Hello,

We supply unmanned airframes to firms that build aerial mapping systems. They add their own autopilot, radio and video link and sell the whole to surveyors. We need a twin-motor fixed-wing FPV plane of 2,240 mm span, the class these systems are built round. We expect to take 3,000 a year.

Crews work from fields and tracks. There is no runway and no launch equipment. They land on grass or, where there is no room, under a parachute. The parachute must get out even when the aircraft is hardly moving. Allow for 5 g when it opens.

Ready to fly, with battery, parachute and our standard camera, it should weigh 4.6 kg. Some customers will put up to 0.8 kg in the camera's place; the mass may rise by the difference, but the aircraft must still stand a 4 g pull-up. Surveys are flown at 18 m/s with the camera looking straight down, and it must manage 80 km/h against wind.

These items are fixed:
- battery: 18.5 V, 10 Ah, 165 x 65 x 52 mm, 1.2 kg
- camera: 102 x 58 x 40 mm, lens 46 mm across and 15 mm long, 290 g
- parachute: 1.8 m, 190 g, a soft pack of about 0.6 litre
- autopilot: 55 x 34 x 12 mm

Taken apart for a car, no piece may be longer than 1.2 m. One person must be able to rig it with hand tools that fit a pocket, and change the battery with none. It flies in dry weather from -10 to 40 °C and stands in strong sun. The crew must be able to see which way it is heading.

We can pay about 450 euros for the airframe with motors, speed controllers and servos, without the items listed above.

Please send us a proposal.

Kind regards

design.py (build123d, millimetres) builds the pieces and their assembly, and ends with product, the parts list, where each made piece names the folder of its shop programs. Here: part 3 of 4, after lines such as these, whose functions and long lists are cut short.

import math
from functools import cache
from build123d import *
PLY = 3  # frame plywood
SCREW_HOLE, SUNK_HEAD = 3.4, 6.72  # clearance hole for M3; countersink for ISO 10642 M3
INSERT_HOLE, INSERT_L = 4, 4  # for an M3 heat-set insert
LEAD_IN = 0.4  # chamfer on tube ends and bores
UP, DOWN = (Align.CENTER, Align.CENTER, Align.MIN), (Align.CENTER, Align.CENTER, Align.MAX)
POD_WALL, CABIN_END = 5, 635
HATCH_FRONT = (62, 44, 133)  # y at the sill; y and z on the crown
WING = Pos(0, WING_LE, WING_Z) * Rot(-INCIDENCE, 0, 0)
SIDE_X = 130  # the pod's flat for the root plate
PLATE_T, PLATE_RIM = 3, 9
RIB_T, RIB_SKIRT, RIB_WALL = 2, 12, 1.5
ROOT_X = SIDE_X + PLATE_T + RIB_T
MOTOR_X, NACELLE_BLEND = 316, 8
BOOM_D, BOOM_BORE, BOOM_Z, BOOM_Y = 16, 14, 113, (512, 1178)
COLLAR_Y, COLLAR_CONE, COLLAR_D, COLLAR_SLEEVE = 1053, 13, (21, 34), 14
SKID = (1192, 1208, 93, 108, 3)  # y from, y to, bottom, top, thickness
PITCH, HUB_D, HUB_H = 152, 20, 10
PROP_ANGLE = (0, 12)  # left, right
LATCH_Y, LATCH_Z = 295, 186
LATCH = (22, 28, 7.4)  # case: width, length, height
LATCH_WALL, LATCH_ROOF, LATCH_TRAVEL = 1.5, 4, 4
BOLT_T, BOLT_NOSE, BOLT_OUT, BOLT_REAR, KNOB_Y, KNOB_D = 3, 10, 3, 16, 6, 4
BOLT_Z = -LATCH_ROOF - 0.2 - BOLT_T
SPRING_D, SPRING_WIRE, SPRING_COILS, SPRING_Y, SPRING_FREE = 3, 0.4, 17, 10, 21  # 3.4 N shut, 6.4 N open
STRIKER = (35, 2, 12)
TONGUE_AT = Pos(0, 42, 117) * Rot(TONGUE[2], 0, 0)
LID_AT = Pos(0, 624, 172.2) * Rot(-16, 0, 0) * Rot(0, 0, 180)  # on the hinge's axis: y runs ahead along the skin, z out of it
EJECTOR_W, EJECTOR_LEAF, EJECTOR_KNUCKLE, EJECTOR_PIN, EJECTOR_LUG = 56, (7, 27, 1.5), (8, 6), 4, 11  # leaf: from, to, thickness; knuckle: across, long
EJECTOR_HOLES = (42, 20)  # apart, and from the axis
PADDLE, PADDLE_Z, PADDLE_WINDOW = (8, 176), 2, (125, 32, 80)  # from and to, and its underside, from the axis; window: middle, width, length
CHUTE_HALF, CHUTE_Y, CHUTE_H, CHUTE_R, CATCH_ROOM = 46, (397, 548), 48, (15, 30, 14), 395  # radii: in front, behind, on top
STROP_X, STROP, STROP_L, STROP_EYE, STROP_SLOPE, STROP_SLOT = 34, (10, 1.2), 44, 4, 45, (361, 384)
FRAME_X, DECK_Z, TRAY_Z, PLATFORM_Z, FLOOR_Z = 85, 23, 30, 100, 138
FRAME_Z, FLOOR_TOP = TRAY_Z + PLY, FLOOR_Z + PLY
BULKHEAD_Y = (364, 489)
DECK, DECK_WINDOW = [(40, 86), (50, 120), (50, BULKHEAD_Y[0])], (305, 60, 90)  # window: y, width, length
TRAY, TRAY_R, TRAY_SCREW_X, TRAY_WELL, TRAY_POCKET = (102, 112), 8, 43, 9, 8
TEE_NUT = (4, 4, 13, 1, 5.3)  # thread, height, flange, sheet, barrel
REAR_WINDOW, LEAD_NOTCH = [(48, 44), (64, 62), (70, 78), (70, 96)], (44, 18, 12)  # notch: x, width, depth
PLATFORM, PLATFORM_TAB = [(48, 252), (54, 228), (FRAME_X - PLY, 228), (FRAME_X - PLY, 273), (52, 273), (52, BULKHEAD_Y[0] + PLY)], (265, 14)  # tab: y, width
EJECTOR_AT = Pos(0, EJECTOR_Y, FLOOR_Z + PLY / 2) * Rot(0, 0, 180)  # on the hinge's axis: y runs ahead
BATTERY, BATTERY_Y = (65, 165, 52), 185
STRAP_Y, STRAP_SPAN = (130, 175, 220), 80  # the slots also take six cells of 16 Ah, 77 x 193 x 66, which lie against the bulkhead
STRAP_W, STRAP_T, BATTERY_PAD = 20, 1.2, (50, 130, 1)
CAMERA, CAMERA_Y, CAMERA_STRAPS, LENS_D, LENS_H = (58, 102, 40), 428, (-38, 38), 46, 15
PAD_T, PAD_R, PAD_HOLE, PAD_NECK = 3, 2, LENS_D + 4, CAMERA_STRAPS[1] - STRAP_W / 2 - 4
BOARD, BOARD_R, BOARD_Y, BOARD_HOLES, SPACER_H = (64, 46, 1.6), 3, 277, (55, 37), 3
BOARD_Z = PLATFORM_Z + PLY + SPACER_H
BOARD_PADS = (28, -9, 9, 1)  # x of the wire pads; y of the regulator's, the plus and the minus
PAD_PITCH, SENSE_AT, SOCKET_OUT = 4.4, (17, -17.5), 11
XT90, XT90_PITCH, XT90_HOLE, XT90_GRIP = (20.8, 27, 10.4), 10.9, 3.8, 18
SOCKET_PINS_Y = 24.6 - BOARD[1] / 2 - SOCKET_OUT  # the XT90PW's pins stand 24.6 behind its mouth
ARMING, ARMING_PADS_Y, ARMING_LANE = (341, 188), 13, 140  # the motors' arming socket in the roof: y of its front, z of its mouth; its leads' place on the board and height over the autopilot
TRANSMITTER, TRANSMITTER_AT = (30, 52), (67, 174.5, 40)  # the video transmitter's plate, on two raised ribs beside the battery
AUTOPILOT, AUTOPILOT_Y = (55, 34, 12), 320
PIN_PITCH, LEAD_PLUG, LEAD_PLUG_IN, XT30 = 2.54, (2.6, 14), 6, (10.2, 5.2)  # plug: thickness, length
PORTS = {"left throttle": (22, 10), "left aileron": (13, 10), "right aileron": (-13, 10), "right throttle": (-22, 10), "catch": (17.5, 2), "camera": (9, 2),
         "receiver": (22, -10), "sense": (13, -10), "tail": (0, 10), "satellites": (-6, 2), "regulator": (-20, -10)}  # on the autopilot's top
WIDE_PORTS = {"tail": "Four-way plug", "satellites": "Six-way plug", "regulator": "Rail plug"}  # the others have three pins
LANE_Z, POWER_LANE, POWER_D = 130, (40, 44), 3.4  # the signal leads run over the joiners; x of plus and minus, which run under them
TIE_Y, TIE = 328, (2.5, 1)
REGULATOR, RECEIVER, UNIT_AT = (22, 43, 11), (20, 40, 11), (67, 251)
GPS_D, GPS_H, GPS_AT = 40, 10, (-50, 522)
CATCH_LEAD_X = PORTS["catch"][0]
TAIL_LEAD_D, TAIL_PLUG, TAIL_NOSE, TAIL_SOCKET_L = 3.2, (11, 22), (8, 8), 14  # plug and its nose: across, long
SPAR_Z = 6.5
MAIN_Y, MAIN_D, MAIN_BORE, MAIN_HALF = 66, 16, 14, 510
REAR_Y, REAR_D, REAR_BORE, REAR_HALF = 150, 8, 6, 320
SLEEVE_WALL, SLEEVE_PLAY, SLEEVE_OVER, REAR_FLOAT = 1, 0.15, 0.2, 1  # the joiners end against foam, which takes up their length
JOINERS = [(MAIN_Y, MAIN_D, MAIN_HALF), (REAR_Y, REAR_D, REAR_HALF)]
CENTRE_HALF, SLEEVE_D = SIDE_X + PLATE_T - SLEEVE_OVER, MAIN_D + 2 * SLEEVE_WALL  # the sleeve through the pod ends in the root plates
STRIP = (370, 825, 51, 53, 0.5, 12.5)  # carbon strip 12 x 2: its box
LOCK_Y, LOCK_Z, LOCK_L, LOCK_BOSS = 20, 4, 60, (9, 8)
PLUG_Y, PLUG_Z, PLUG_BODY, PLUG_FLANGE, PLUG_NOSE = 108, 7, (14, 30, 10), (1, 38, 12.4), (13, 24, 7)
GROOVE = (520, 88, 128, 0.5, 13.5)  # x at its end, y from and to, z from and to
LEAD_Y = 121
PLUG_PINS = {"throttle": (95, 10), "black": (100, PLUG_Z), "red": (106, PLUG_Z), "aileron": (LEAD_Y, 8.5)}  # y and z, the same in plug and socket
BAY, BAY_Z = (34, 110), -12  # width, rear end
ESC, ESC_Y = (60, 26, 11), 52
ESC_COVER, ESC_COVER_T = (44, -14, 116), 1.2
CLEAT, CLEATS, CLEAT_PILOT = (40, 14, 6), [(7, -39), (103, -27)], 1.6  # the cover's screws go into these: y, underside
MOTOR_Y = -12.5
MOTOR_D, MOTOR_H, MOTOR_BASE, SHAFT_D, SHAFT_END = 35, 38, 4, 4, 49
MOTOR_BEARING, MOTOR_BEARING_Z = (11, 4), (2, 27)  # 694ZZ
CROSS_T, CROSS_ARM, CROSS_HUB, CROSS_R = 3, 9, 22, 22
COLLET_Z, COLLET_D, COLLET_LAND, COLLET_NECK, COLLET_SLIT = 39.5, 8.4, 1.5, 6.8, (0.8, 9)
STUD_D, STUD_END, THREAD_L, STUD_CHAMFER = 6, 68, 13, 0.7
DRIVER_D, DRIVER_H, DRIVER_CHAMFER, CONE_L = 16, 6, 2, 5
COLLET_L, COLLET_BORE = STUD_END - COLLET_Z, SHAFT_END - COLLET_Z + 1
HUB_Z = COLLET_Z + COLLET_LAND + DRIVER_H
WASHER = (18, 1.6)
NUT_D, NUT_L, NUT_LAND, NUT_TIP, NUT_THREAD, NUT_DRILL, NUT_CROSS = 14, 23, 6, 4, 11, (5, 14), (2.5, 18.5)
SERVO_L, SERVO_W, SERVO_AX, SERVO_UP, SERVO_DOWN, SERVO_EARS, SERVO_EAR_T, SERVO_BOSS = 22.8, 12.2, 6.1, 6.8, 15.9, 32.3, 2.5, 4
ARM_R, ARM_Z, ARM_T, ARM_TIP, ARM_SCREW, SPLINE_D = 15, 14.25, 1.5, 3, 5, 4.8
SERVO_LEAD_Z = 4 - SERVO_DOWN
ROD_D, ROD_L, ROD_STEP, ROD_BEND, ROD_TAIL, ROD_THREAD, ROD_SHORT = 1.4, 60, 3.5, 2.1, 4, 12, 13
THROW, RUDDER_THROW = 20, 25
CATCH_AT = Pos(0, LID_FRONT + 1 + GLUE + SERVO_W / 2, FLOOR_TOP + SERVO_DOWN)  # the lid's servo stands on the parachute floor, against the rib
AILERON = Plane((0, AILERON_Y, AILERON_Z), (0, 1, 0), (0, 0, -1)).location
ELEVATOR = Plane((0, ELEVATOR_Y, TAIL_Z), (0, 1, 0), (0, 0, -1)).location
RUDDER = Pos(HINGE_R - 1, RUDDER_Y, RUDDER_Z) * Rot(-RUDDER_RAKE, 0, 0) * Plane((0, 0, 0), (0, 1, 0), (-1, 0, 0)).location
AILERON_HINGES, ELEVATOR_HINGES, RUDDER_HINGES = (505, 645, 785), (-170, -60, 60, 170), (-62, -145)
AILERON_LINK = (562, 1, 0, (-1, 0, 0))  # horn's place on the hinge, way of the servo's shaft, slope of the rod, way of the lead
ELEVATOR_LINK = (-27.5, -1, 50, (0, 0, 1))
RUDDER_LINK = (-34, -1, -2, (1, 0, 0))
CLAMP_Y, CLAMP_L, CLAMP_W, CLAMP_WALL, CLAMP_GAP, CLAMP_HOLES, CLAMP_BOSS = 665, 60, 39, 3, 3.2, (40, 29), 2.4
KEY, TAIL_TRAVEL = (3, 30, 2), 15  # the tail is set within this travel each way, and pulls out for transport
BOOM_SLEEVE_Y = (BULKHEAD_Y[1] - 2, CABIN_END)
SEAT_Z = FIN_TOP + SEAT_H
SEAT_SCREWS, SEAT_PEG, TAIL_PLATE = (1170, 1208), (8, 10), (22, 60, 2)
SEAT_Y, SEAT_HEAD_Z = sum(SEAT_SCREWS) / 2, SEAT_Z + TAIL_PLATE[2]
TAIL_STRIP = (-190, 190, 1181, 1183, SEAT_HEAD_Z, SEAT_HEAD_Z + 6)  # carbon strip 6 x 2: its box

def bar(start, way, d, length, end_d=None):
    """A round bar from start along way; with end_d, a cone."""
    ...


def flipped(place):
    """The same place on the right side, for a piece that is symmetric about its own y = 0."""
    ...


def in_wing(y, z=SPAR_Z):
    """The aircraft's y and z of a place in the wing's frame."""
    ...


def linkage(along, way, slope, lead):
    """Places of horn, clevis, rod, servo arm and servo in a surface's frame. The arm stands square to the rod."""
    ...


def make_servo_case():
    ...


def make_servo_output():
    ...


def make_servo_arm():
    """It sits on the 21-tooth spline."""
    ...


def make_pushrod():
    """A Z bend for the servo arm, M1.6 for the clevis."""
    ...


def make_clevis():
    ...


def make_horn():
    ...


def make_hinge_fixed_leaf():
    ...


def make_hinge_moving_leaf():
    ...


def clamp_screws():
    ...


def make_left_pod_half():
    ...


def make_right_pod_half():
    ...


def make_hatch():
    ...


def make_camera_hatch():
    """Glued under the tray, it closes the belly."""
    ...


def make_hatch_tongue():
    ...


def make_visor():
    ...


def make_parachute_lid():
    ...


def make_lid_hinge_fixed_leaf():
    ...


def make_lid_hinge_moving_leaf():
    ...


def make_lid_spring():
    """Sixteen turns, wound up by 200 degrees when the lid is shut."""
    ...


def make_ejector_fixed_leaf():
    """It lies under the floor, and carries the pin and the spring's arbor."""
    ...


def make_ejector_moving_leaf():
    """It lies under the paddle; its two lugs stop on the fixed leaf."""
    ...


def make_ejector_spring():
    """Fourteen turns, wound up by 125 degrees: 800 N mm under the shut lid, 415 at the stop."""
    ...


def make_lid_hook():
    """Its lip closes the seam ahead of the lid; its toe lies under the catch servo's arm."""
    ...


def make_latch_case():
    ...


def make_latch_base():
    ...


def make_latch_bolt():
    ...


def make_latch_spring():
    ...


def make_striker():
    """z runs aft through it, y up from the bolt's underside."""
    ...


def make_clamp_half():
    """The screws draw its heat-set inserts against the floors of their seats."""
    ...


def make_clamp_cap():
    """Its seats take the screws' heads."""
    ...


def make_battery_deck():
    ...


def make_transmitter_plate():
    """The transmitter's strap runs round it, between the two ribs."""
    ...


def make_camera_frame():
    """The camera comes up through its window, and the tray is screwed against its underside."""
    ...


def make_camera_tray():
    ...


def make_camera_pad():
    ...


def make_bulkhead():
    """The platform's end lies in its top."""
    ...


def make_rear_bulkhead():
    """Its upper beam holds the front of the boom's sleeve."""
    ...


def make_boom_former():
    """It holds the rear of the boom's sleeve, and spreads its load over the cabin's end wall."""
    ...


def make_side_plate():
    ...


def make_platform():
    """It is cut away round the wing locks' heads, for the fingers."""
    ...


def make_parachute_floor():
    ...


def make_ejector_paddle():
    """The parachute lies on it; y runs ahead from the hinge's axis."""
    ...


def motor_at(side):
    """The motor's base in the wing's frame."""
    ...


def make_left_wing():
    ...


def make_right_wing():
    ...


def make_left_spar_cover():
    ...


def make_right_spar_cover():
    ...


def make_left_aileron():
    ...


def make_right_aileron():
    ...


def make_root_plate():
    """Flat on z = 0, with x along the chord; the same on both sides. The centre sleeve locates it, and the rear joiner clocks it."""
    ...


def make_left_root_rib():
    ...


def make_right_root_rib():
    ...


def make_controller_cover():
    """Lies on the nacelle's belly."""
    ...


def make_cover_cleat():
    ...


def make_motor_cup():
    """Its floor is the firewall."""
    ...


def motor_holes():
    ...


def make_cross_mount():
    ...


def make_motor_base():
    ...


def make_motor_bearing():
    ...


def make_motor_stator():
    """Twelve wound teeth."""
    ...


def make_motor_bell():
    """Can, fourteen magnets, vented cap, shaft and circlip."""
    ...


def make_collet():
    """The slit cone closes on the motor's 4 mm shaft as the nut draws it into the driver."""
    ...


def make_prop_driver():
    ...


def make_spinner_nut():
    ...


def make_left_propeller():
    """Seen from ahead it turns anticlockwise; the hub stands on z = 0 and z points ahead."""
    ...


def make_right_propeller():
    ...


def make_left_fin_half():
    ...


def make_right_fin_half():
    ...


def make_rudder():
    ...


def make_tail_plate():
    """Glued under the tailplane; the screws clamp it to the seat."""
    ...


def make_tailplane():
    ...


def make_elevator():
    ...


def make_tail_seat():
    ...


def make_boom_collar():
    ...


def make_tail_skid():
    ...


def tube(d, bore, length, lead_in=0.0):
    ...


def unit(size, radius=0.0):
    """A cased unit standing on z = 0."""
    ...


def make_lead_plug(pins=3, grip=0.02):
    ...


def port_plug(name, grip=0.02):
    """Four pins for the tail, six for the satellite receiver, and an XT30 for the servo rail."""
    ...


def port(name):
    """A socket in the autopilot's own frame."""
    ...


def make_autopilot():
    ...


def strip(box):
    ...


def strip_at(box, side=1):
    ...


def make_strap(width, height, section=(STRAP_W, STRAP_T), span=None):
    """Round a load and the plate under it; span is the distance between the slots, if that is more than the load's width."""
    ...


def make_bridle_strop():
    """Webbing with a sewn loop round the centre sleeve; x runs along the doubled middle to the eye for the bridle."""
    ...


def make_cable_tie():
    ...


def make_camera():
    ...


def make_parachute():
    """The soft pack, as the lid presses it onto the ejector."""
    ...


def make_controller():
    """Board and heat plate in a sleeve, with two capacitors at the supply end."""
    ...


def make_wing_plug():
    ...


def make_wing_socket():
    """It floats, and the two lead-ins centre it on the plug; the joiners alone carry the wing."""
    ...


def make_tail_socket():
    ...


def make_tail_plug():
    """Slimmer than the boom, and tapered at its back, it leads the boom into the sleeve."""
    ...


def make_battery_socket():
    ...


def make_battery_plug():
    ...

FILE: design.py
def make_power_board():
    with BuildPart() as board:
        with BuildSketch():
            RectangleRounded(*BOARD[:2], BOARD_R)
            with GridLocations(*BOARD_HOLES, 2, 2):
                Circle(1.6, mode=Mode.SUBTRACT)
            with Locations(*((side * BOARD_PADS[0], y) for side in (-1, 1) for y in BOARD_PADS[2:])):
                Circle(1.4, mode=Mode.SUBTRACT)  # the controllers' wires
            with Locations(*((side * XT90_PITCH / 2, y) for side in (-1, 1) for y in (SOCKET_PINS_Y, ARMING_PADS_Y))):
                Circle(XT90_HOLE / 2, mode=Mode.SUBTRACT)
        extrude(amount=BOARD[2])
    return board.part


def make_cap_screw(length):
    with BuildPart() as screw:
        Cylinder(2.75, 3, align=UP)
        Cylinder(1.5, length, align=DOWN)
        with BuildSketch(Plane.XY.offset(3)):
            RegularPolygon(1.25, 6, major_radius=False)
        extrude(amount=-1.6, mode=Mode.SUBTRACT)
    return screw.part


def make_button_screw(d, length):
    head, high, key = {3: (5.7, 1.65, 2), 4: (7.6, 2.2, 2.5)}[d]
    with BuildPart() as screw:
        Cylinder(head / 2, high, align=UP)
        fillet(screw.edges().sort_by(Axis.Z)[-1], 0.8 * high)
        Cylinder(d / 2, length, align=DOWN)
        with BuildSketch(Plane.XY.offset(high)):
            RegularPolygon(key / 2, 6, major_radius=False)
        extrude(amount=-0.6 * high, mode=Mode.SUBTRACT)
    return screw.part

def make_countersunk_screw(length):
    with BuildPart() as screw:
        Cone(1.5, SUNK_HEAD / 2, 1.86, align=DOWN)
        Cylinder(1.5, length, align=DOWN)
        with BuildSketch():
            RegularPolygon(1, 6, major_radius=False)
        extrude(amount=-1.1, mode=Mode.SUBTRACT)
    return screw.part


def make_pan_screw(d, length, point=0.0):
    with BuildPart() as screw:
        Cylinder(d / 2 + 1, 0.8 * d, align=UP)
        fillet(screw.edges().sort_by(Axis.Z)[-1], 0.85)
        Cylinder(d / 2, length - point, align=DOWN)
        if point:
            add(bar((0, 0, point - length), (0, 0, -1), d, point, 0.4))
        with Locations((0, 0, 0.8 * d)), PolarLocations(0, 2, angular_range=180):
            Box(2, 0.4, 1.6, mode=Mode.SUBTRACT)
    return screw.part


def make_lock_nut():
    with BuildPart() as nut:
        with BuildSketch():
            RegularPolygon(2.75, 6, major_radius=False)
        extrude(amount=2.4)
        add(bar((0, 0, 2.4), (0, 0, 1), 5.2, 1.6, 4.4))
        Hole(1.5)
    return nut.part


def make_tee_nut():
    """Its flange lies on z = 0; the screw draws it against the plywood."""
    d, high, flange, t, barrel = TEE_NUT
    with BuildPart() as nut:
        Cylinder(flange / 2, t, align=UP)
        add(bar((0, 0, t), (0, 0, -1), barrel, high))
        Hole(d / 2)
    return nut.part


def make_insert(d, length):
    with BuildPart() as insert:
        Cylinder((d + 1) / 2, length, align=DOWN)
        Hole(d / 2)
    return insert.part


def make_thumb_screw():
    with BuildPart() as screw:
        Cylinder(2, LOCK_L, align=DOWN)
        Cylinder(4, 6, align=UP)
        with BuildSketch(Plane.XY.offset(6)):
            Circle(8)
            with PolarLocations(8.4, 12):
                Circle(1, mode=Mode.SUBTRACT)
        extrude(amount=3.5)
    return screw.part


# ======== Places

SIDES = {"left": 1, "right": -1}
MOTORS = [WING * motor_at(side) for side in SIDES.values()]
CUP_SCREWS = [motor * Rot(0, 0, 45 + 90 * k) * Pos(CROSS_R, 0, 0) for motor in MOTORS for k in range(4)]
BOARD_SCREWS = [Pos(i * BOARD_HOLES[0] / 2, BOARD_Y + k * BOARD_HOLES[1] / 2, 0) for i in (-1, 1) for k in (-1, 1)]
LATCH_AT = Pos(0, LATCH_Y, LATCH_Z)
SOCKET_AT = Pos(0, BOARD_Y - BOARD[1] / 2 - SOCKET_OUT, BOARD_Z + BOARD[2])
ARMING_AT = Plane((0, *ARMING), (1, 0, 0), (0, 1, 0)).location  # its mouth looks up
DECK_TOP, PLATFORM_TOP = DECK_Z + PLY, PLATFORM_Z + PLY
BATTERY_Z, CAMERA_TOP, THROTTLE = DECK_TOP + BATTERY_PAD[2], FRAME_Z + PAD_T + CAMERA[2], ("black", "white")
TRAY_SCREWS = [Pos(x, CAMERA_Y, 0) for x in (TRAY_SCREW_X, -TRAY_SCREW_X)]
EJECTOR_SCREWS = [EJECTOR_AT * Pos(side * EJECTOR_HOLES[0] / 2, y, z) for y, z in ((-EJECTOR_HOLES[1], PLY / 2), (EJECTOR_HOLES[1], PADDLE_Z + PLY)) for side in (1, -1)]
STROPS = [Plane((x, *in_wing(MAIN_Y)), (0, 1, 0), (1, 0, 0)).location * Rot(0, 0, STROP_SLOPE) for x in (STROP_X, -STROP_X)]
LEAD_PORTS = [name for name in PORTS if name not in WIDE_PORTS]
AUTOPILOT_AT, CATCH_ARM = Pos(0, AUTOPILOT_Y, PLATFORM_TOP), CATCH_AT * Rot(0, 0, 90)
CLEATS_AT = [WING * Pos(side * MOTOR_X, y, z) for side in SIDES.values() for y, z in CLEATS]
# The right propeller turns clockwise, seen from ahead: its collet and nut have a left-hand thread, which the propeller's drag tightens.
ADAPTERS = {"left": ("Collet-1", "Spinner nut-1"), "right": ("Left-hand collet-1", "Left-hand spinner nut-1")}


def pair(place):
    return [place, flipped(place)]


def on_surfaces(aileron, elevator, rudder):
    """Places given in the surfaces' frames: left aileron, right aileron, elevator, rudder."""
    left = [WING * AILERON * place for place in aileron]
    return [*left, *map(flipped, left), *(ELEVATOR * place for place in elevator), *(RUDDER * place for place in rudder)]


def links(part):
    return on_surfaces(*([linkage(*link)[part]] for link in (AILERON_LINK, ELEVATOR_LINK, RUDDER_LINK)))


def across(x, y, z, way=1):
    """Stands a piece's z along the span."""
    return Plane((x, y, z), (0, 1, 0), (way, 0, 0)).location


def along(x, y, z):
    """Stands a piece's z along the fuselage, pointing aft."""
    return Plane((x, y, z), (-1, 0, 0), (0, 1, 0)).location


HINGES = on_surfaces(*([Pos(0, y, 0) for y in places] for places in (AILERON_HINGES, ELEVATOR_HINGES, RUDDER_HINGES)))
SURFACES = {"left aileron": ("Left aileron-1", range(1, 4), THROW), "right aileron": ("Right aileron-1", range(4, 7), THROW),
            "elevator": ("Elevator-1", range(7, 11), THROW), "rudder": ("Rudder-1", range(11, 13), RUDDER_THROW)}


# ======== What the product's description is made from

def point(place, x=0, y=0, z=0):
    return [round(v, 3) for v in (place * Pos(x, y, z)).position]


def way(place, x, y, z):
    return [round(v, 5) for v in (place * Pos(x, y, z)).position - place.position]


def copies(name, *numbers):
    return [f"{name}-{n}" for n in numbers]


def made(folder, material, finish, **more):
    return {"folder": folder, "material": material, "finish": finish, **more}


def bought(name, material, finish, grams, **more):
    return {"bought": name, "material": material, "finish": finish, "grams": grams, **more}


def carbon(name, shape):
    return bought(f"carbon fibre {name}", "carbon fibre", "#1c1c1e plastic", round(shape.volume * 1.55e-3, 1))


def thread(male, d, pitch, a, b):
    return {"male": male, "d": d, "pitch": pitch, "from": list(a), "to": list(b)}


def cable(d, colour, corners, body="airframe", moving=None):
    """A cable along straight runs, its corners rounded to 3.2 diameters; with moving, its last point lies on that body."""
    corners = [Vector(*c) for c in corners]
    ways = [(b - a).normalized() for a, b in zip(corners, corners[1:])]
    stations = [(body, corners[0], ways[0])]
    for corner, u, v in zip(corners[1:], ways, ways[1:]):
        back = max(3.2 * d, 5) * math.tan(math.radians(u.get_angle(v)) / 2)
        stations += [(body, corner - u * back, u), (body, corner + v * back, v)] if back > 0.5 else [(body, corner, u)]
    stations.append((moving or body, corners[-1], ways[-1]))
    return {"d": d, "finish": f"{colour} rubber", "through": [[on, [round(c, 2) for c in at], [round(c, 4) for c in heading]] for on, at, heading in stations]}


def lead(corners, step, colours=("brown", "red", "orange"), d=1, **more):
    """The cores of a flat lead, one step apart."""
    return [cable(d, colour, [Vector(*c) + Vector(step) * (k - (len(colours) - 1) / 2) for c in corners], **more) for k, colour in enumerate(colours)]


def from_port(name, lane=LANE_Z):
    """The back of a plug in the autopilot, and the corner above it."""
    x, y, z = point(AUTOPILOT_AT * port(name), z=LEAD_PLUG[1] - LEAD_PLUG_IN)
    return [(x, y, z), (x, y, lane)]


def wing_cables(side):
    """From the wing plug to controller and servo, and from the controller to the motor."""
    placed = lambda *corners: [point(WING, side * x, y, z) for x, y, z in corners]
    plug, z, front, rear = ROOT_X + PLUG_BODY[0], BAY_Z - ESC[2] / 2, ESC_Y - ESC[0] / 2, ESC_Y + ESC[0] / 2
    sx, sy, sz = point(AILERON * linkage(*AILERON_LINK)["servo"], SERVO_AX, 0, SERVO_LEAD_Z)
    to_controller = lambda pin, x, low: placed((plug, *PLUG_PINS[pin]), (x, *PLUG_PINS[pin]), (x, PLUG_PINS[pin][0], low), (x, rear, low))
    out = [cable(POWER_D, colour, to_controller(colour, MOTOR_X + dx, z)) for colour, dx in (("black", -6), ("red", 6))]
    out += lead(to_controller("throttle", MOTOR_X, z + 1), (side, -1, 0), THROTTLE)
    out += lead(placed((plug, *PLUG_PINS["aileron"]), (GROOVE[0] + 1, *PLUG_PINS["aileron"]), (sx, LEAD_Y, sz), (sx, sy, sz)), (side, -1, 0))
    return out + [cable(2.6, colour, placed((MOTOR_X + 2.6 * dx, front, z + 1), (MOTOR_X + 2.6 * dx, front - 6, z + 1), (MOTOR_X + dx, front - 22, -15), (MOTOR_X + dx, MOTOR_Y, -15)))
                  for colour, dx in (("red", -2.8), ("yellow", 0), ("black", 2.8))]


def root_cables(name):
    """From the power board and the autopilot to a wing socket."""
    side, (x, _, plus, minus) = SIDES[name], BOARD_PADS
    top, low, end, out = BOARD_Z + BOARD[2] + POWER_D / 2, PLATFORM_TOP + POWER_D / 2, SIDE_X - PLUG_BODY[0], []
    for colour, pad, lane in (("black", minus, POWER_LANE[1]), ("red", plus, POWER_LANE[0])):
        y, z = in_wing(*PLUG_PINS[colour])
        corners = [(x, BOARD_Y + pad, top), (lane, BOARD_Y + pad, top), (lane, TIE_Y - 16, low), (lane, PLATFORM[-1][1] + 1, low), (lane, y, z), (end, y, z)]
        out.append(cable(POWER_D, colour, [(side * a, b, c) for a, b, c in corners]))
    for signal, more in (("aileron", {}), ("throttle", {"colours": THROTTLE})):
        (y, z), start = in_wing(*PLUG_PINS[signal]), from_port(f"{name} {signal}")
        out += lead([*start, (start[0][0], y, LANE_Z), (side * 55, y, LANE_Z), (side * 75, y, z), (side * end, y, z)], (side, -1, 0), **more)
    return out


def pod_cables():
    top, nose, plug, (ux, uy) = BOARD_Z + BOARD[2], BATTERY_Y - BATTERY[1] / 2, SOCKET_AT.position, UNIT_AT
    low, high = BATTERY_Z + BATTERY[2] - 10, plug.Z + XT90[2] / 2
    out = lead([(0, nose, low), (0, nose - 20, low), (0, nose - 20, high), (0, plug.Y - XT90_GRIP, high)], (XT90_PITCH, 0, 0), ("red", "black"), 5.5)
    start, end = BOARD_Y + ARMING_PADS_Y, ARMING[0] + XT90[2] / 2  # the motors' plus runs up to the arming socket and back
    out += lead([(0, start, top), (0, start, ARMING_LANE), (0, end, ARMING_LANE), (0, end, ARMING[1] - XT90[1])], (XT90_PITCH, 0, 0), ("red", "red"), 5.5)
    out += lead([(x, BOARD_Y + BOARD_PADS[1], top + 0.9) for x in (-BOARD_PADS[0], REGULATOR[0] / 2 - ux)], (0, PAD_PITCH, 0), ("black", "red"), 1.8)
    for name, side, size, step, more in (("regulator", -1, REGULATOR, (-5, 0, 0), {"colours": ("black", "red"), "d": 2.1}), ("receiver", 1, RECEIVER, (0.7, 1.4, 0), {})):
        x, y = side * ux, uy + size[1] / 2 - 5
        out += lead([*from_port(name), (x, y, LANE_Z), (x, y, PLATFORM_TOP + size[2])], step, **more)
    x, y = SENSE_AT[0], BOARD_Y + SENSE_AT[1]
    out += lead([*from_port("sense"), (x, y, LANE_Z), (x, y, top)], (1.25, 0, 0), ("black", "white", "yellow"))
    x, y = PORTS["camera"][0], CAMERA_Y - 10  # a bight lets the tray drop clear before the camera is unplugged
    out += lead([*from_port("camera"), (x, y + 45, LANE_Z), (x, y + 45, LANE_Z - 26), (x, y - 20, LANE_Z - 26), (x, y - 20, CAMERA_TOP)], (1, 0, 0), THROTTLE)
    x, front = PORTS["satellites"][0], GPS_AT[1] - GPS_D / 2
    out += lead([*from_port("satellites"), (x, CAMERA_Y, LANE_Z), (-LEAD_NOTCH[0], BULKHEAD_Y[1] - 10, LANE_Z), (-LEAD_NOTCH[0], front, LANE_Z)], (1.25, 0, 0), ("black", "red", "white", "yellow", "green", "blue"))
    x, y, z = point(CATCH_AT, SERVO_AX, 0, SERVO_LEAD_Z)
    return out + lead([*from_port("catch"), (CATCH_LEAD_X, y, LANE_Z), (CATCH_LEAD_X, y, z), (x, y, z)], (1, 1, 0))


def parachute_cords():
    """Each of the bridle's two legs is tied through the eye of a strop, in the open bay."""
    _, y, z = point(STROPS[0], STROP_L)
    return [cable(3, "yellow", [(side * (STROP_X + STROP[0] / 2), y, z), (side * 16, y, z), (side * 16, CHUTE_Y[0], z)], moving="ejector") for side in (1, -1)]


def tail_cables():
    """A stiff four-core lead runs to the tail plug; its loop over the camera lets the plug come out of the pod with the boom. From the socket the servos' leads run through the boom."""
    lane, low, duct, (front, rear) = LANE_Z + 3.5, CAMERA_TOP + 14, BOOM_Y[1] + 7, (CAMERA_Y - 48, CAMERA_Y + 46)
    loop = [(0, front, lane), (0, front, low), (-62, front, low), (-62, rear, low), (62, rear, low), (62, front + 10, low), (30, front + 10, low), (30, CAMERA_Y, low), (0, rear - 22, BOOM_Z - 6), (0, rear - 4, BOOM_Z)]
    boom = lambda x: [(x, BOOM_Y[0] + TAIL_SOCKET_L, BOOM_Z), (x, duct, BOOM_Z)]
    elevator, rudder = (point(servo, SERVO_AX, 0, SERVO_LEAD_Z) for servo in links("servo")[2:])
    return [cable(TAIL_LEAD_D, "grey", [*from_port("tail", lane), *loop, (0, BOOM_Y[0] - TAIL_PLUG[1], BOOM_Z)], moving="tail"),
            *lead([*boom(1.7), (1.7, duct, 222), (*elevator[:2], 244), elevator], (1, 0, 0), body="tail"),
            *lead([*boom(-1.7), (-1.7, duct, rudder[2] - 1), rudder], (1, 0, 0), body="tail")]


def put(*names, source=(0, 0, 1), travel=40, **more):
    return {"put": list(names), "from": list(source), "travel": travel, **more}


def first(*names):
    return {"put": list(names)}


def surface_steps(name, k):
    """Hinges and horn go into the surface, the surface onto its wing or tail, then the pushrod; all from the horn's side."""
    piece, hinges, _ = SURFACES[name]
    out = way(links("horn")[k - 1], 0, 0, 1)
    steps = [first(piece), *(put(f"Hinge fixed leaf-{n}", f"Hinge moving leaf-{n}", source=out) for n in hinges), put(f"Horn-{k}", source=out)]
    return [{"group": name, "steps": steps}, put("@" + name, source=out, travel=60), {"put": [f"Pushrod-{k}"], "in_place": "threaded"}, {"put": [f"Clevis-{k}"], "in_place": "opened"}]


def servo(k):
    return [f"Servo case-{k}", f"Servo output-{k}", f"Servo arm-{k}", f"Arm screw-{k}"]


def servo_steps(k, source):
    case, output, arm, screw = servo(k)
    shaft = way(links("arm")[k - 1], 0, 0, 1)
    return [{"group": f"servo {k}", "steps": [first(case, output), put(arm, source=shaft), put(screw, source=shaft)]}, put(f"@servo {k}", source=source)]


def wing_steps(name, k):
    side, title, two, four = SIDES[name], name.title(), (2 * k - 1, 2 * k), range(4 * k - 3, 4 * k + 1)
    down, ahead, aft, inward = way(WING, 0, 0, -1), way(WING, 0, -1, 0), way(WING, 0, 1, 0), (-side, 0, 0)
    return {"group": f"{name} wing", "steps": [
        first(f"{title} wing-1"), put(f"Main sleeve-{k}", f"Rear sleeve-{k}", f"Wing strip-{k}", source=down, travel=80), put(f"{title} spar cover-1", source=down, travel=80),
        {"group": f"{name} rib", "steps": [first(f"{title} root rib-1"), put(f"Lock insert-{k}", source=inward), put(f"Wing plug-{k}", source=(side, 0, 0))]}, put(f"@{name} rib", source=inward),
        {"group": f"{name} cup", "steps": [first(f"Motor cup-{k}"), put(*copies("Cup insert", *four), source=ahead, travel=60)]}, put(f"@{name} cup", source=ahead, travel=70),
        {"group": f"{name} motor", "steps": [first(f"Motor base-{k}", f"Motor stator-{k}", f"Motor bell-{k}", *copies("Motor bearing", *two)),
                                             put(f"Cross mount-{k}", source=aft), put(*copies("Motor screw", *four), source=aft)]},
        put(f"@{name} motor", source=ahead, travel=70), put(*copies("Cup screw", *four), source=ahead, travel=70),
        put(*copies("Cover cleat", *two), source=down), put(f"Controller-{k}", source=down, travel=60), put(f"Controller cover-{k}", source=down), put(*copies("Cover screw", *two), source=down),
        *servo_steps(k, down), *surface_steps(f"{name} aileron", k)]}


def wing_joins(name, k):
    wing, cover, rib = (f"{name.title()} {piece}-1" for piece in ("wing", "spar cover", "root rib"))
    glued = [(piece, wing) for piece in (cover, rib, f"Main sleeve-{k}", f"Rear sleeve-{k}", f"Wing strip-{k}", f"Motor cup-{k}", f"Servo case-{k}", f"Cover cleat-{2 * k - 1}")]
    glued += [(f"Controller-{k}", cover)]  # on foam tape
    glued += [(f"Main sleeve-{k}", cover), (f"Rear sleeve-{k}", cover), (f"Wing strip-{k}", cover), (f"Cover cleat-{2 * k}", cover), (f"Wing plug-{k}", rib), (rib, cover)]
    glued += [(f"Root plate-{k}", piece) for piece in (f"{name.title()} pod half-1", "Centre sleeve-1")] + [(f"Side plate-{k}", "Centre sleeve-1")]
    pressed = [(f"Lock insert-{k}", rib), *((insert, f"Motor cup-{k}") for insert in copies("Cup insert", *range(4 * k - 3, 4 * k + 1)))]  # set in hot
    return [[a, b, "glue"] for a, b in glued] + [[a, b, "press"] for a, b in pressed] + [[ADAPTERS[name][0], f"Motor bell-{k}", "clamp"]]


def surface_joints(name, k):
    """The surface's hinge, the servo's output and the pushrod, which closes the four-bar linkage at the horn."""
    on, throw, horn, arm, rod = "airframe" if k < 3 else "tail", SURFACES[name][2], *(links(part)[k - 1] for part in ("horn", "arm", "rod"))
    axis = way(horn, 0, 1, 0)
    return [{"name": name, "type": "hinge", "on": on, "moves": name, "at": point(horn), "axis": axis, "range": [-throw, throw]},
            {"name": f"{name} servo", "type": "hinge", "on": on, "moves": f"{name} arm", "at": point(arm, z=ARM_Z), "axis": axis},
            {"name": f"{name} rod", "type": "hinge", "on": f"{name} arm", "moves": f"{name} rod", "at": point(rod), "axis": axis}]


if __name__ == "__main__":
    left_pod, right_pod, hatch = make_left_pod_half(), make_right_pod_half(), make_hatch()
    left_fin, right_fin, rudder, tailplane, elevator = make_left_fin_half(), make_right_fin_half(), make_rudder(), make_tailplane(), make_elevator()
    main_joiner, rear_joiner = tube(MAIN_D, MAIN_BORE, 2 * MAIN_HALF, LEAD_IN), tube(REAR_D, REAR_BORE, 2 * REAR_HALF, LEAD_IN)
    main_sleeve, rear_sleeve = (tube(d + 2 * SLEEVE_WALL, d + SLEEVE_PLAY, half + SLEEVE_OVER - ROOT_X, LEAD_IN) for _, d, half in JOINERS)
    boom, boom_key, wing_strip, tail_strip = tube(BOOM_D, BOOM_BORE, BOOM_Y[1] - BOOM_Y[0], LEAD_IN), unit(KEY), strip(STRIP), strip(TAIL_STRIP)
    centre_sleeve, boom_sleeve = (tube(SLEEVE_D, MAIN_D + SLEEVE_PLAY, length, LEAD_IN) for length in (2 * CENTRE_HALF, BOOM_SLEEVE_Y[1] - BOOM_SLEEVE_Y[0]))
    side_plate, root_plate, controller_cover, strop, tee_nut = make_side_plate(), make_root_plate(), make_controller_cover(), make_bridle_strop(), make_tee_nut()
    cup, cross, motor_base, bearing, stator, bell = make_motor_cup(), make_cross_mount(), make_motor_base(), make_motor_bearing(), make_motor_stator(), make_motor_bell()
    collet, driver, spinner, prop_washer, controller = make_collet(), make_prop_driver(), make_spinner_nut(), tube(WASHER[0], 6.4, WASHER[1]), make_controller()
    case, output, arm, rod, clevis, horn = make_servo_case(), make_servo_output(), make_servo_arm(), make_pushrod(), make_clevis(), make_horn()
    fixed_leaf, moving_leaf, plug, socket, thumb_screw = make_hinge_fixed_leaf(), make_hinge_moving_leaf(), make_wing_plug(), make_wing_socket(), make_thumb_screw()
    m3x8, m3x12, sunk, lock_nut = make_cap_screw(8), make_cap_screw(12), make_countersunk_screw(6), make_lock_nut()
    board_screw, ejector_screw, tray_screw = make_button_screw(3, 12), make_button_screw(3, 10), make_button_screw(4, 8)
    insert, lock_insert, spacer, seat_washer = make_insert(3, INSERT_L), make_insert(4, 8), tube(6, 3.2, SPACER_H), tube(9, 3.2, 0.8)
    battery_strap, camera_strap = make_strap(BATTERY[0], BATTERY[2] + BATTERY_PAD[2] + PLY, span=STRAP_SPAN), make_strap(CAMERA[0], CAMERA[2] + PAD_T + PLY)
    arm_screw, cover_screw, lead_plug, cleat, tie = make_pan_screw(2, ARM_SCREW), make_pan_screw(2.2, 6.5, 1.8), make_lead_plug(), make_cover_cleat(), make_cable_tie()
    flange = CLAMP_GAP / 2 + CLAMP_WALL
    assembly = Compound(children=[
        Location() * left_pod,  # Left pod half-1
        Location() * right_pod,  # Right pod half-1
        Location() * hatch,  # Hatch-1
        Location() * make_visor(),  # Visor-1
        TONGUE_AT * Pos(0, 0, -PLY) * make_hatch_tongue(),  # Hatch tongue-1
        LATCH_AT * along(0, -0.4 - STRIKER[1], BOLT_Z) * make_striker(),  # Striker-1
        LATCH_AT * make_latch_case(),  # Latch case-1
        LATCH_AT * Pos(0, 0, -LATCH[2] - LATCH_WALL) * make_latch_base(),  # Latch base-1
        LATCH_AT * Pos(0, 0, BOLT_Z) * make_latch_bolt(),  # Latch bolt-1
        LATCH_AT * along(0, SPRING_Y, BOLT_Z + BOLT_T / 2) * make_latch_spring(),  # Latch spring-1
        Location() * make_parachute_lid(),  # Parachute lid-1
        Location() * make_lid_hook(),  # Lid hook-1
        LID_AT * make_lid_hinge_fixed_leaf(),  # Lid hinge fixed leaf-1
        LID_AT * make_lid_hinge_moving_leaf(),  # Lid hinge moving leaf-1
        LID_AT * make_lid_spring(),  # Lid spring-1
        CATCH_AT * case,  # Catch servo case-1
        CATCH_ARM * output,  # Catch servo output-1
        Location() * make_parachute(),  # Parachute-1
        *[at * strop for at in STROPS],  # Bridle strop
        EJECTOR_AT * make_ejector_fixed_leaf(),  # Ejector fixed leaf-1
        EJECTOR_AT * make_ejector_moving_leaf(),  # Ejector moving leaf-1
        EJECTOR_AT * make_ejector_spring(),  # Ejector spring-1
        EJECTOR_AT * Pos(0, 0, PADDLE_Z) * make_ejector_paddle(),  # Ejector paddle-1
        *[at * ejector_screw for at in EJECTOR_SCREWS],  # Ejector screw
        *[at * Pos(0, 0, -PLY - EJECTOR_LEAF[2]) * Rot(180, 0, 0) * lock_nut for at in EJECTOR_SCREWS],  # Ejector nut
        Pos(0, 0, DECK_Z) * make_battery_deck(),  # Battery deck-1
        Pos(0, CAMERA_Y, FRAME_Z) * make_camera_frame(),  # Camera frame-1
        Plane.XZ.offset(-BULKHEAD_Y[0] - PLY).location * make_bulkhead(),  # Bulkhead-1
        Plane.XZ.offset(-BULKHEAD_Y[1] - PLY).location * make_rear_bulkhead(),  # Rear bulkhead-1
        *[across(x, 0, 0) * side_plate for x in (FRAME_X - PLY, -FRAME_X)],  # Side plate
        Pos(0, 0, PLATFORM_Z) * make_platform(),  # Platform-1
        Pos(0, 0, FLOOR_Z) * make_parachute_floor(),  # Parachute floor-1
        WING * across(-CENTRE_HALF, MAIN_Y, SPAR_Z) * centre_sleeve,  # Centre sleeve-1
        along(0, BOOM_SLEEVE_Y[0], BOOM_Z) * boom_sleeve,  # Boom sleeve-1
        along(0, CABIN_END - PLY, BOOM_Z) * make_boom_former(),  # Boom former-1
        Pos(0, CAMERA_Y, TRAY_Z) * make_camera_tray(),  # Camera tray-1
        Location() * make_camera_hatch(),  # Camera hatch-1
        *[at * Pos(0, 0, FRAME_Z + PLY) * tee_nut for at in TRAY_SCREWS],  # Tray nut
        *[at * Pos(0, 0, TRAY_Z) * Rot(180, 0, 0) * tray_screw for at in TRAY_SCREWS],  # Tray screw
        Pos(0, CAMERA_Y, FRAME_Z) * make_camera_pad(),  # Camera pad-1
        Pos(0, CAMERA_Y, FRAME_Z + PAD_T) * make_camera(),  # Camera-1
        *[Pos(0, CAMERA_Y + y, TRAY_Z) * camera_strap for y in CAMERA_STRAPS],  # Camera strap
        Pos(0, STRAP_Y[1], DECK_TOP) * unit(BATTERY_PAD),  # Battery pad-1
        Pos(0, BATTERY_Y, BATTERY_Z) * unit(BATTERY, 4),  # Battery-1
        *[Pos(0, y, DECK_Z) * battery_strap for y in STRAP_Y[::2]],  # Battery strap
        Pos(0, BOARD_Y, BOARD_Z) * make_power_board(),  # Power board-1
        SOCKET_AT * make_battery_socket(),  # Battery socket-1
        SOCKET_AT * make_battery_plug(),  # Battery plug-1
        ARMING_AT * make_battery_socket(),  # Arming socket-1
        ARMING_AT * make_battery_plug(),  # Arming plug-1
        Pos(-TRANSMITTER_AT[0], *TRANSMITTER_AT[1:]) * make_transmitter_plate(),  # Transmitter plate-1
        *[at * Pos(0, 0, PLATFORM_TOP) * spacer for at in BOARD_SCREWS],  # Board spacer
        *[at * Pos(0, 0, PLATFORM_Z) * Rot(180, 0, 0) * board_screw for at in BOARD_SCREWS],  # Board screw
        *[at * Pos(0, 0, BOARD_Z + BOARD[2]) * lock_nut for at in BOARD_SCREWS],  # Board nut
        *[Pos(side * sum(POWER_LANE) / 2, TIE_Y, PLATFORM_Z) * tie for side in (1, -1)],  # Cable tie
        AUTOPILOT_AT * make_autopilot(),  # Autopilot-1
        *[AUTOPILOT_AT * port(name) * lead_plug for name in LEAD_PORTS],  # Lead plug
        AUTOPILOT_AT * port("tail") * port_plug("tail"),  # Four-way plug-1
        AUTOPILOT_AT * port("satellites") * port_plug("satellites"),  # Six-way plug-1
        AUTOPILOT_AT * port("regulator") * port_plug("regulator"),  # Rail plug-1
        Pos(-UNIT_AT[0], UNIT_AT[1], PLATFORM_TOP) * unit(REGULATOR, 2),  # Regulator-1
        Pos(*UNIT_AT, PLATFORM_TOP) * unit(RECEIVER, 2),  # Radio receiver-1
        Pos(*GPS_AT, FLOOR_Z - GPS_H) * unit((GPS_D, GPS_D, GPS_H), 16),  # Satellite receiver-1
        across(0, CLAMP_Y, BOOM_Z) * make_clamp_half(),  # Clamp half-1
        across(0, CLAMP_Y, BOOM_Z, -1) * make_clamp_cap(),  # Clamp cap-1
        *[across(-flange, y, z, -1) * m3x12 for y, z in clamp_screws()],  # Clamp screw
        *[across(flange + CLAMP_BOSS, y, z) * insert for y, z in clamp_screws()],  # Clamp insert
        *[WING * across(x, 0, 0) * root_plate for x in (SIDE_X, -SIDE_X - PLATE_T)],  # Root plate
        *[at * socket for at in pair(WING * Pos(SIDE_X, PLUG_Y, PLUG_Z))],  # Wing socket
        WING * across(-MAIN_HALF, MAIN_Y, SPAR_Z) * main_joiner,  # Main joiner-1
        WING * across(-REAR_HALF, REAR_Y, SPAR_Z) * rear_joiner,  # Rear joiner-1
        *[at * thumb_screw for at in pair(WING * across(FRAME_X - PLY, LOCK_Y, LOCK_Z, -1))],  # Wing lock
        WING * make_left_wing(),  # Left wing-1
        WING * make_right_wing(),  # Right wing-1
        WING * make_left_spar_cover(),  # Left spar cover-1
        WING * make_right_spar_cover(),  # Right spar cover-1
        WING * make_left_root_rib(),  # Left root rib-1
        WING * make_right_root_rib(),  # Right root rib-1
        WING * make_left_aileron(),  # Left aileron-1
        WING * make_right_aileron(),  # Right aileron-1
        *[at * lock_insert for at in pair(WING * across(ROOT_X - RIB_T, LOCK_Y, LOCK_Z, -1))],  # Lock insert
        *[at * plug for at in pair(WING * Pos(ROOT_X, PLUG_Y, PLUG_Z))],  # Wing plug
        *[at * main_sleeve for at in pair(WING * across(ROOT_X, MAIN_Y, SPAR_Z))],  # Main sleeve
        *[at * rear_sleeve for at in pair(WING * across(ROOT_X, REAR_Y, SPAR_Z))],  # Rear sleeve
        *[WING * strip_at(STRIP, side) * wing_strip for side in (1, -1)],  # Wing strip
        *[WING * Pos(side * MOTOR_X, ESC_Y, BAY_Z) * Rot(0, 0, 90) * controller for side in (1, -1)],  # Controller
        *[WING * Pos(side * MOTOR_X, 0, 0) * controller_cover for side in (1, -1)],  # Controller cover
        *[at * cleat for at in CLEATS_AT],  # Cover cleat
        *[at * Pos(0, 0, -ESC_COVER_T) * Rot(180, 0, 0) * cover_screw for at in CLEATS_AT],  # Cover screw
        *[at * cup for at in MOTORS],  # Motor cup
        *[at * Pos(0, 0, -CROSS_T) * insert for at in CUP_SCREWS],  # Cup insert
        *[at * m3x8 for at in CUP_SCREWS],  # Cup screw
        *[at * Pos(0, 0, -CROSS_T) * cross for at in MOTORS],  # Cross mount
        *[at * Pos(x, y, -CROSS_T) * Rot(180, 0, 0) * sunk for at in MOTORS for x, y in motor_holes()],  # Motor screw
        *[at * motor_base for at in MOTORS],  # Motor base
        *[at * Pos(0, 0, z) * bearing for at in MOTORS for z in MOTOR_BEARING_Z],  # Motor bearing
        *[at * stator for at in MOTORS],  # Motor stator
        *[at * bell for at in MOTORS],  # Motor bell

        MOTORS[0] * Pos(0, 0, COLLET_Z) * collet,  # Collet-1
        MOTORS[1] * Pos(0, 0, COLLET_Z) * collet,  # Left-hand collet-1
        *[at * Pos(0, 0, HUB_Z - DRIVER_H) * driver for at in MOTORS],  # Prop driver
        MOTORS[0] * Pos(0, 0, HUB_Z) * Rot(0, 0, -PROP_ANGLE[0]) * make_left_propeller(),  # Left propeller-1
        MOTORS[1] * Pos(0, 0, HUB_Z) * Rot(0, 0, -PROP_ANGLE[1]) * make_right_propeller(),  # Right propeller-1
        *[at * Pos(0, 0, HUB_Z + HUB_H) * prop_washer for at in MOTORS],  # Prop washer
        MOTORS[0] * Pos(0, 0, HUB_Z + HUB_H + WASHER[1]) * spinner,  # Spinner nut-1
        MOTORS[1] * Pos(0, 0, HUB_Z + HUB_H + WASHER[1]) * spinner,  # Left-hand spinner nut-1
        along(0, BOOM_Y[0], BOOM_Z) * boom,  # Boom-1
        along(0, BOOM_Y[0], BOOM_Z) * make_tail_socket(),  # Tail socket-1
        along(0, BOOM_Y[0], BOOM_Z) * make_tail_plug(),  # Tail plug-1
        Pos(0, CLAMP_Y, BOOM_Z + BOOM_D / 2) * boom_key,  # Boom key-1
        along(0, COLLAR_Y, BOOM_Z) * make_boom_collar(),  # Boom collar-1
        Location() * left_fin,  # Left fin half-1
        Location() * right_fin,  # Right fin half-1
        across(-SKID[4] / 2, SKID[0], SKID[2]) * make_tail_skid(),  # Tail skid-1
        Location() * rudder,  # Rudder-1
        Location() * make_tail_seat(),  # Tail seat-1
        *[Pos(0, y, SEAT_Z) * insert for y in SEAT_SCREWS],  # Seat insert
        Location() * tailplane,  # Tailplane-1
        strip_at(TAIL_STRIP) * tail_strip,  # Tail strip-1
        Pos(0, SEAT_Y, SEAT_Z) * make_tail_plate(),  # Tail plate-1
        Location() * elevator,  # Elevator-1
        *[Pos(0, y, SEAT_HEAD_Z) * seat_washer for y in SEAT_SCREWS],  # Seat washer
        *[Pos(0, y, SEAT_HEAD_Z + 0.8) * m3x8 for y in SEAT_SCREWS],  # Seat screw
        *[at * case for at in links("servo")],  # Servo case
        *[at * output for at in links("arm")],  # Servo output
        *[at * arm for at in (*links("arm"), CATCH_ARM)],  # Servo arm
        *[at * Pos(0, 0, ARM_Z + ARM_T / 2) * arm_screw for at in (*links("arm"), CATCH_ARM)],  # Arm screw
        *[at * rod for at in links("rod")],  # Pushrod
        *[at * clevis for at in links("clevis")],  # Clevis
        *[at * horn for at in links("horn")],  # Horn
        *[at * fixed_leaf for at in HINGES],  # Hinge fixed leaf
        *[at * moving_leaf for at in HINGES],  # Hinge moving leaf
    ])

    BLACK, ORANGE, WHITE = "#232326 plastic", "#f4741c plastic", "white plastic"
    MOTOR, SERVO, CATCH = "brushless outrunner motor 2816, 650 KV, 18.5 V 40 A, shaft 4", "hobby servo micro 12 g, 5 V 0.8 A, 0.18 N m", "hobby servo micro 9 g, 5 V 0.7 A, 0.15 N m"
    HINGE, LID_HINGE, EJECTOR = "pinned nylon hinge 16 x 28", "spring hinge 34 x 34, nylon, 120 N mm", "spring hinge 56 x 54 with stop, aluminium, 800 N mm"
    NUMBERED = [(name, k) for k, name in enumerate(SURFACES, 1)]
    WINGS = [(name, k) for k, name in enumerate(SIDES, 1)]
    CARRIERS = {"left aileron": "Left wing-1", "right aileron": "Right wing-1", "elevator": "Tailplane-1", "rudder": "Left fin half-1"}
    POD_HALVES, FIN_HALVES = ("Left pod half-1", "Right pod half-1"), ("Left fin half-1", "Right fin half-1")
    FROM_RIGHT, AHEAD = (-1, 0, 0), way(WING, 0, -1, 0)
    SPLINE_THREAD = [thread(False, 2, 0.4, (0, 0, ARM_Z - ARM_T / 2), (0, 0, ARM_Z - ARM_T / 2 - ARM_SCREW + 0.5))]
    STUD_THREAD = thread(True, STUD_D, 1, (0, 0, COLLET_L), (0, 0, COLLET_L - THREAD_L))
    NUT_TAP = thread(False, STUD_D, 1, (0, 0, 0), (0, 0, NUT_THREAD))
    AUTOPILOT_PLUGS = [*copies("Lead plug", *range(1, len(LEAD_PORTS) + 1)), *(f"{plug}-1" for plug in WIDE_PORTS.values())]
    BATTERY_AHEAD = DECK[0][1] + 0.5 + BATTERY[1] / 2 - BATTERY_Y
    PIVOT, (COLLETS, SPINNERS) = [0, *HATCH_FRONT[1:]], zip(*ADAPTERS.values())
    product = {
        "name": "Twin-motor foam survey aircraft, 2240 mm",
        "yearly": 3000,
        "pieces": {
            **{name: made(name.lower().replace(" ", "_"), "foam", "#f2f1f0 plastic") for name in (
                "Left pod half", "Right pod half", "Hatch", "Camera hatch", "Left wing", "Right wing", "Left spar cover", "Right spar cover", "Left aileron", "Right aileron",
                "Left fin half", "Right fin half", "Rudder", "Tailplane", "Elevator")},
            "Visor": made("visor", "ASA", BLACK), "Parachute lid": made("parachute_lid", "ASA", ORANGE), "Lid hook": made("lid_hook", "ASA", BLACK), "Striker": made("striker", "ASA", BLACK),
            "Latch case": made("latch_case", "ASA", ORANGE), "Latch base": made("latch_base", "ASA", ORANGE), "Latch bolt": made("latch_bolt", "acetal (POM)", BLACK),
            "Latch spring": made("latch_spring", "stainless steel 304", "stainless steel"),
            "Root plate": made("root_plate", "ASA", "#38383c plastic"), "Left root rib": made("left_root_rib", "ASA", BLACK), "Right root rib": made("right_root_rib", "ASA", BLACK),
            "Motor cup": made("motor_cup", "PA6-GF30", "#18161a plastic"), "Controller cover": made("controller_cover", "ASA", WHITE),
            "Clamp half": made("clamp_half", "PA6-GF30", BLACK), "Clamp cap": made("clamp_cap", "PA6-GF30", BLACK), "Boom collar": made("boom_collar", "ASA", ORANGE), "Tail seat": made("tail_seat", "ASA", ORANGE),
            "Tail skid": made("tail_skid", "PA6", BLACK), "Horn": made("horn", "PA6", WHITE),
            **{name: made(name.lower().replace(" ", "_"), "plywood", "plywood") for name in (
                "Battery deck", "Camera frame", "Camera tray", "Bulkhead", "Rear bulkhead", "Boom former", "Side plate", "Platform", "Parachute floor", "Ejector paddle", "Hatch tongue", "Tail plate", "Cover cleat", "Transmitter plate")},
            "Camera pad": made("camera_pad", "foam", "black rubber"),
            "Cross mount": made("cross_mount", "aluminium 6061-T6", "black anodised"),
            "Collet": made("collet", "aluminium 7075-T6", "aluminium", threads=[STUD_THREAD]),
            "Left-hand collet": made("left_hand_collet", "aluminium 7075-T6", "aluminium", threads=[{**STUD_THREAD, "left": True}]),
            "Prop driver": made("prop_driver", "aluminium 6061-T6", "black anodised"),
            "Spinner nut": made("spinner_nut", "aluminium 6061-T6", "black anodised", threads=[NUT_TAP]),
            "Left-hand spinner nut": made("left_hand_spinner_nut", "aluminium 6061-T6", "black anodised", threads=[{**NUT_TAP, "left": True}]),
            "Pushrod": made("pushrod", "stainless steel 304", "stainless steel", threads=[thread(True, 1.6, 0.35, (ROD_L - ROD_SHORT, 0, ROD_STEP), (ROD_L - ROD_SHORT - ROD_THREAD, 0, ROD_STEP))]),
            "Power board": made("power_board", "FR4", "green"),
            "Main joiner": carbon("tube 16 x 14 x 1020", main_joiner), "Rear joiner": carbon("tube 8 x 6 x 640", rear_joiner),
            "Main sleeve": carbon("sleeve tube 18 x 16 x 375", main_sleeve), "Rear sleeve": carbon("sleeve tube 10 x 8 x 185", rear_sleeve),
            "Wing strip": carbon("strip 12 x 2 x 455", wing_strip), "Tail strip": carbon("strip 6 x 2 x 380", tail_strip),
            "Centre sleeve": carbon("sleeve tube 18 x 16 x 266", centre_sleeve), "Boom sleeve": carbon("sleeve tube 18 x 16 x 148", boom_sleeve),
            "Boom": carbon("tube 16 x 14 x 666", boom), "Boom key": carbon("strip 3 x 2 x 30", boom_key),
            "Motor base": bought(MOTOR, "aluminium", "black anodised", 14, threads=[thread(False, 3, 0.5, (x, y, 0), (x, y, MOTOR_BASE)) for x, y in motor_holes()]),
            "Motor stator": bought(MOTOR, "copper on silicon steel", "copper", 55), "Motor bearing": bought(MOTOR, "steel", "steel", 1.7),
            "Motor bell": bought(MOTOR, "aluminium and steel", "black anodised", 48),
            "Left propeller": bought("three-blade propeller 10 x 6, anticlockwise from ahead, bore 6", "PA6-GF30", "#2e2e32 plastic", 27),
            "Right propeller": bought("three-blade propeller 10 x 6, clockwise from ahead, bore 6", "PA6-GF30", "#2e2e32 plastic", 27),
            "Prop washer": bought("large washer ISO7093 M6, 18 x 1.6", "steel", "blackened steel", 2.8),
            "Controller": bought("brushless speed controller 40 A, 18.5 V, with brake and 3.5 mm bullet plugs", "FR4", "blue plastic", 39),
            "Servo case": bought(SERVO, "PA6-GF30", "black plastic", 11), "Servo output": bought(SERVO, "brass", "brass", 0.6, threads=SPLINE_THREAD),
            "Catch servo case": bought(CATCH, "PA6-GF30", WHITE, 8.5), "Catch servo output": bought(CATCH, "acetal (POM)", WHITE, 0.2, threads=SPLINE_THREAD),
            "Servo arm": bought("single arm 18 for a 21-tooth spline", "acetal (POM)", WHITE, 0.3), "Arm screw": {"bought": "ISO7045 M2x5"},
            "Lead plug": bought("keyed lead plug, 2.54 pitch", "PA6", "black plastic", 0.3), "Rail plug": bought("XT30 plug, 15 A", "PA6", "yellow plastic", 1),
            "Four-way plug": bought("keyed lead plug, 4 pins, 2.54 pitch", "PA6", "black plastic", 0.4), "Six-way plug": bought("keyed lead plug, 6 pins, 2.54 pitch", "PA6", "black plastic", 0.6),
            "Tail socket": bought("keyed glue-in round socket, 4 pins, 3 A", "PBT-GF30", "green plastic", 3), "Tail plug": bought("keyed latching round plug, 4 pins, 3 A", "PBT-GF30", "green plastic", 4),
            # The clevis sets the surface's neutral; the horn and the rod's Z bend keep its thread from turning.
            "Clevis": bought("nylon snap clevis M1.6, pin 1.5", "PA6", WHITE, 0.3, flexible=True, threads=[thread(False, 1.6, 0.35, (-22, 0, 0), (-10, 0, 0))]),
            "Hinge fixed leaf": bought(HINGE, "PA6", WHITE, 0.3), "Hinge moving leaf": bought(HINGE, "PA6", WHITE, 0.3),
            "Lid hinge fixed leaf": bought(LID_HINGE, "PA6", WHITE, 1), "Lid hinge moving leaf": bought(LID_HINGE, "PA6", WHITE, 0.8),
            "Lid spring": bought(LID_HINGE, "spring steel", "blackened steel", 1.8),
            "Ejector fixed leaf": bought(EJECTOR, "aluminium", "aluminium", 9), "Ejector moving leaf": bought(EJECTOR, "aluminium", "aluminium", 6.5),
            "Ejector spring": bought(EJECTOR, "spring steel", "blackened steel", 12),
            "Bridle strop": bought("polyester webbing strap 10 x 58 with a sewn loop at each end, 2 kN", "fabric", "yellow fabric", 1.5, flexible=True),
            "Battery": bought("lithium polymer smart battery 18.5 V 10 Ah, 100 A, with protection and thermistor", "lithium polymer", "#3a4f7a plastic", 1200),
            "Battery strap": bought("hook-and-loop strap 20 x 400", "fabric", "red fabric", 8, flexible=True), "Camera strap": bought("hook-and-loop strap 20 x 250", "fabric", "red fabric", 5, flexible=True),
            "Battery pad": bought("self-adhesive non-slip pad 50 x 130 x 1", "rubber EPDM", "black rubber", 7),
            "Cable tie": bought("cable tie 2.5 x 100, nylon, 80 N", "PA6", "black plastic", 0.2, flexible=True),
            "Battery socket": bought("XT90PW board socket, 90 A", "PA6", "yellow plastic", 9), "Battery plug": bought("XT90 plug, 90 A", "PA6", "yellow plastic", 7),
            "Arming socket": bought("XT90 anti-spark socket, 90 A", "PA6", "yellow plastic", 9), "Arming plug": bought("XT90 plug with its contacts joined by a 10 AWG loop, 90 A", "PA6", "red plastic", 10),
            "Wing socket": bought("keyed floating wing socket, 2 x 40 A and 5 signal pins", "PBT-GF30", "green plastic", 9), "Wing plug": bought("keyed glue-in wing plug, 2 x 40 A and 5 signal pins", "PBT-GF30", "green plastic", 9),
            "Regulator": bought("switching regulator 18.5 V to 5 V, 8 A", "FR4", "red plastic", 24),
            "Autopilot": bought("flight controller module 5 V 1.5 W with gyros, accelerometers and barometer", "PC", "dark grey plastic", 37),
            "Radio receiver": bought("radio receiver 5 V 0.3 W, 2.4 GHz", "ABS", "black plastic", 10), "Satellite receiver": bought("satellite receiver with compass 5 V 0.3 W", "ABS", "black plastic", 22),
            "Camera": bought("compact mapping camera with its own cell", "aluminium", "dark grey plastic", 290, prop=True),
            "Parachute": bought("parachute 1.8 m with pilot chute, ripstop nylon, packed", "fabric", "red fabric", 190),
            "Wing lock": bought("knurled thumb screw M4 x 60, with collar, head 16 x 9.5", "PA6", "black plastic", 2, threads=[thread(True, 4, 0.7, (0, 0, 20 - LOCK_L), (0, 0, -LOCK_L))]),
            "Board spacer": bought("round spacer M3 x 3, bore 3.2, outside 6, nylon", "PA6", WHITE, 0.1), "Seat washer": bought("large washer ISO7093 M3, 9 x 0.8", "steel", "zinc steel", 0.35),
            # Motor, cup, clamp and seat screws carry a nylon locking patch, which their standard names leave out
            "Motor screw": {"bought": "ISO10642 M3x6"}, "Cup screw": {"bought": "ISO4762 M3x8"}, "Clamp screw": {"bought": "ISO4762 M3x12"}, "Seat screw": {"bought": "ISO4762 M3x8"},
            "Board screw": {"bought": "ISO7380 M3x12"}, "Board nut": {"bought": "ISO10511 M3"}, "Cover screw": {"bought": "TAPPING 2.2x6.5"},
            "Ejector screw": {"bought": "ISO7380 M3x10"}, "Ejector nut": {"bought": "ISO10511 M3"}, "Tray screw": {"bought": "ISO7380 M4x8"},
            "Tray nut": bought("tee nut M4 x 4 with a plain flange, steel", "mild steel", "zinc steel", 1.3, threads=[thread(False, TEE_NUT[0], 0.7, (0, 0, TEE_NUT[3] - TEE_NUT[1]), (0, 0, TEE_NUT[3]))]),
            "Clamp insert": {"bought": "INSERT M3x4"}, "Cup insert": {"bought": "INSERT M3x4"}, "Seat insert": {"bought": "INSERT M3x4"}, "Lock insert": {"bought": "INSERT M4x8"},
        },
        "bodies": {
            "airframe": [],
            **{f"{name} propeller": [f"{name.title()} propeller-1", *ADAPTERS[name], *(f"{piece}-{k}" for piece in ("Motor bell", "Prop driver", "Prop washer"))] for name, k in WINGS},
            "tail": ["Boom-1", "Tail socket-1", "Tail plug-1", "Boom key-1", "Boom collar-1", *FIN_HALVES, "Tail skid-1", "Tail seat-1", "Tailplane-1", "Tail strip-1", "Tail plate-1", *copies("Servo case", 3, 4),
                     *(f"{piece}-{n}" for piece in ("Seat insert", "Seat washer", "Seat screw") for n in (1, 2)), *copies("Hinge fixed leaf", *range(7, 13))],
            **{name: [SURFACES[name][0], f"Horn-{k}", *copies("Hinge moving leaf", *SURFACES[name][1])] for name, k in NUMBERED},
            **{f"{name} arm": servo(k)[1:] for name, k in NUMBERED},
            **{f"{name} rod": [f"Pushrod-{k}", f"Clevis-{k}"] for name, k in NUMBERED},
            "bolt": ["Latch bolt-1"],
            "lid": ["Parachute lid-1", "Lid hook-1", "Lid hinge moving leaf-1"], "catch": ["Catch servo output-1", *servo(5)[2:]],
            "ejector": ["Ejector moving leaf-1", "Ejector paddle-1", "Parachute-1", *copies("Ejector screw", 3, 4), *copies("Ejector nut", 3, 4)],
        },
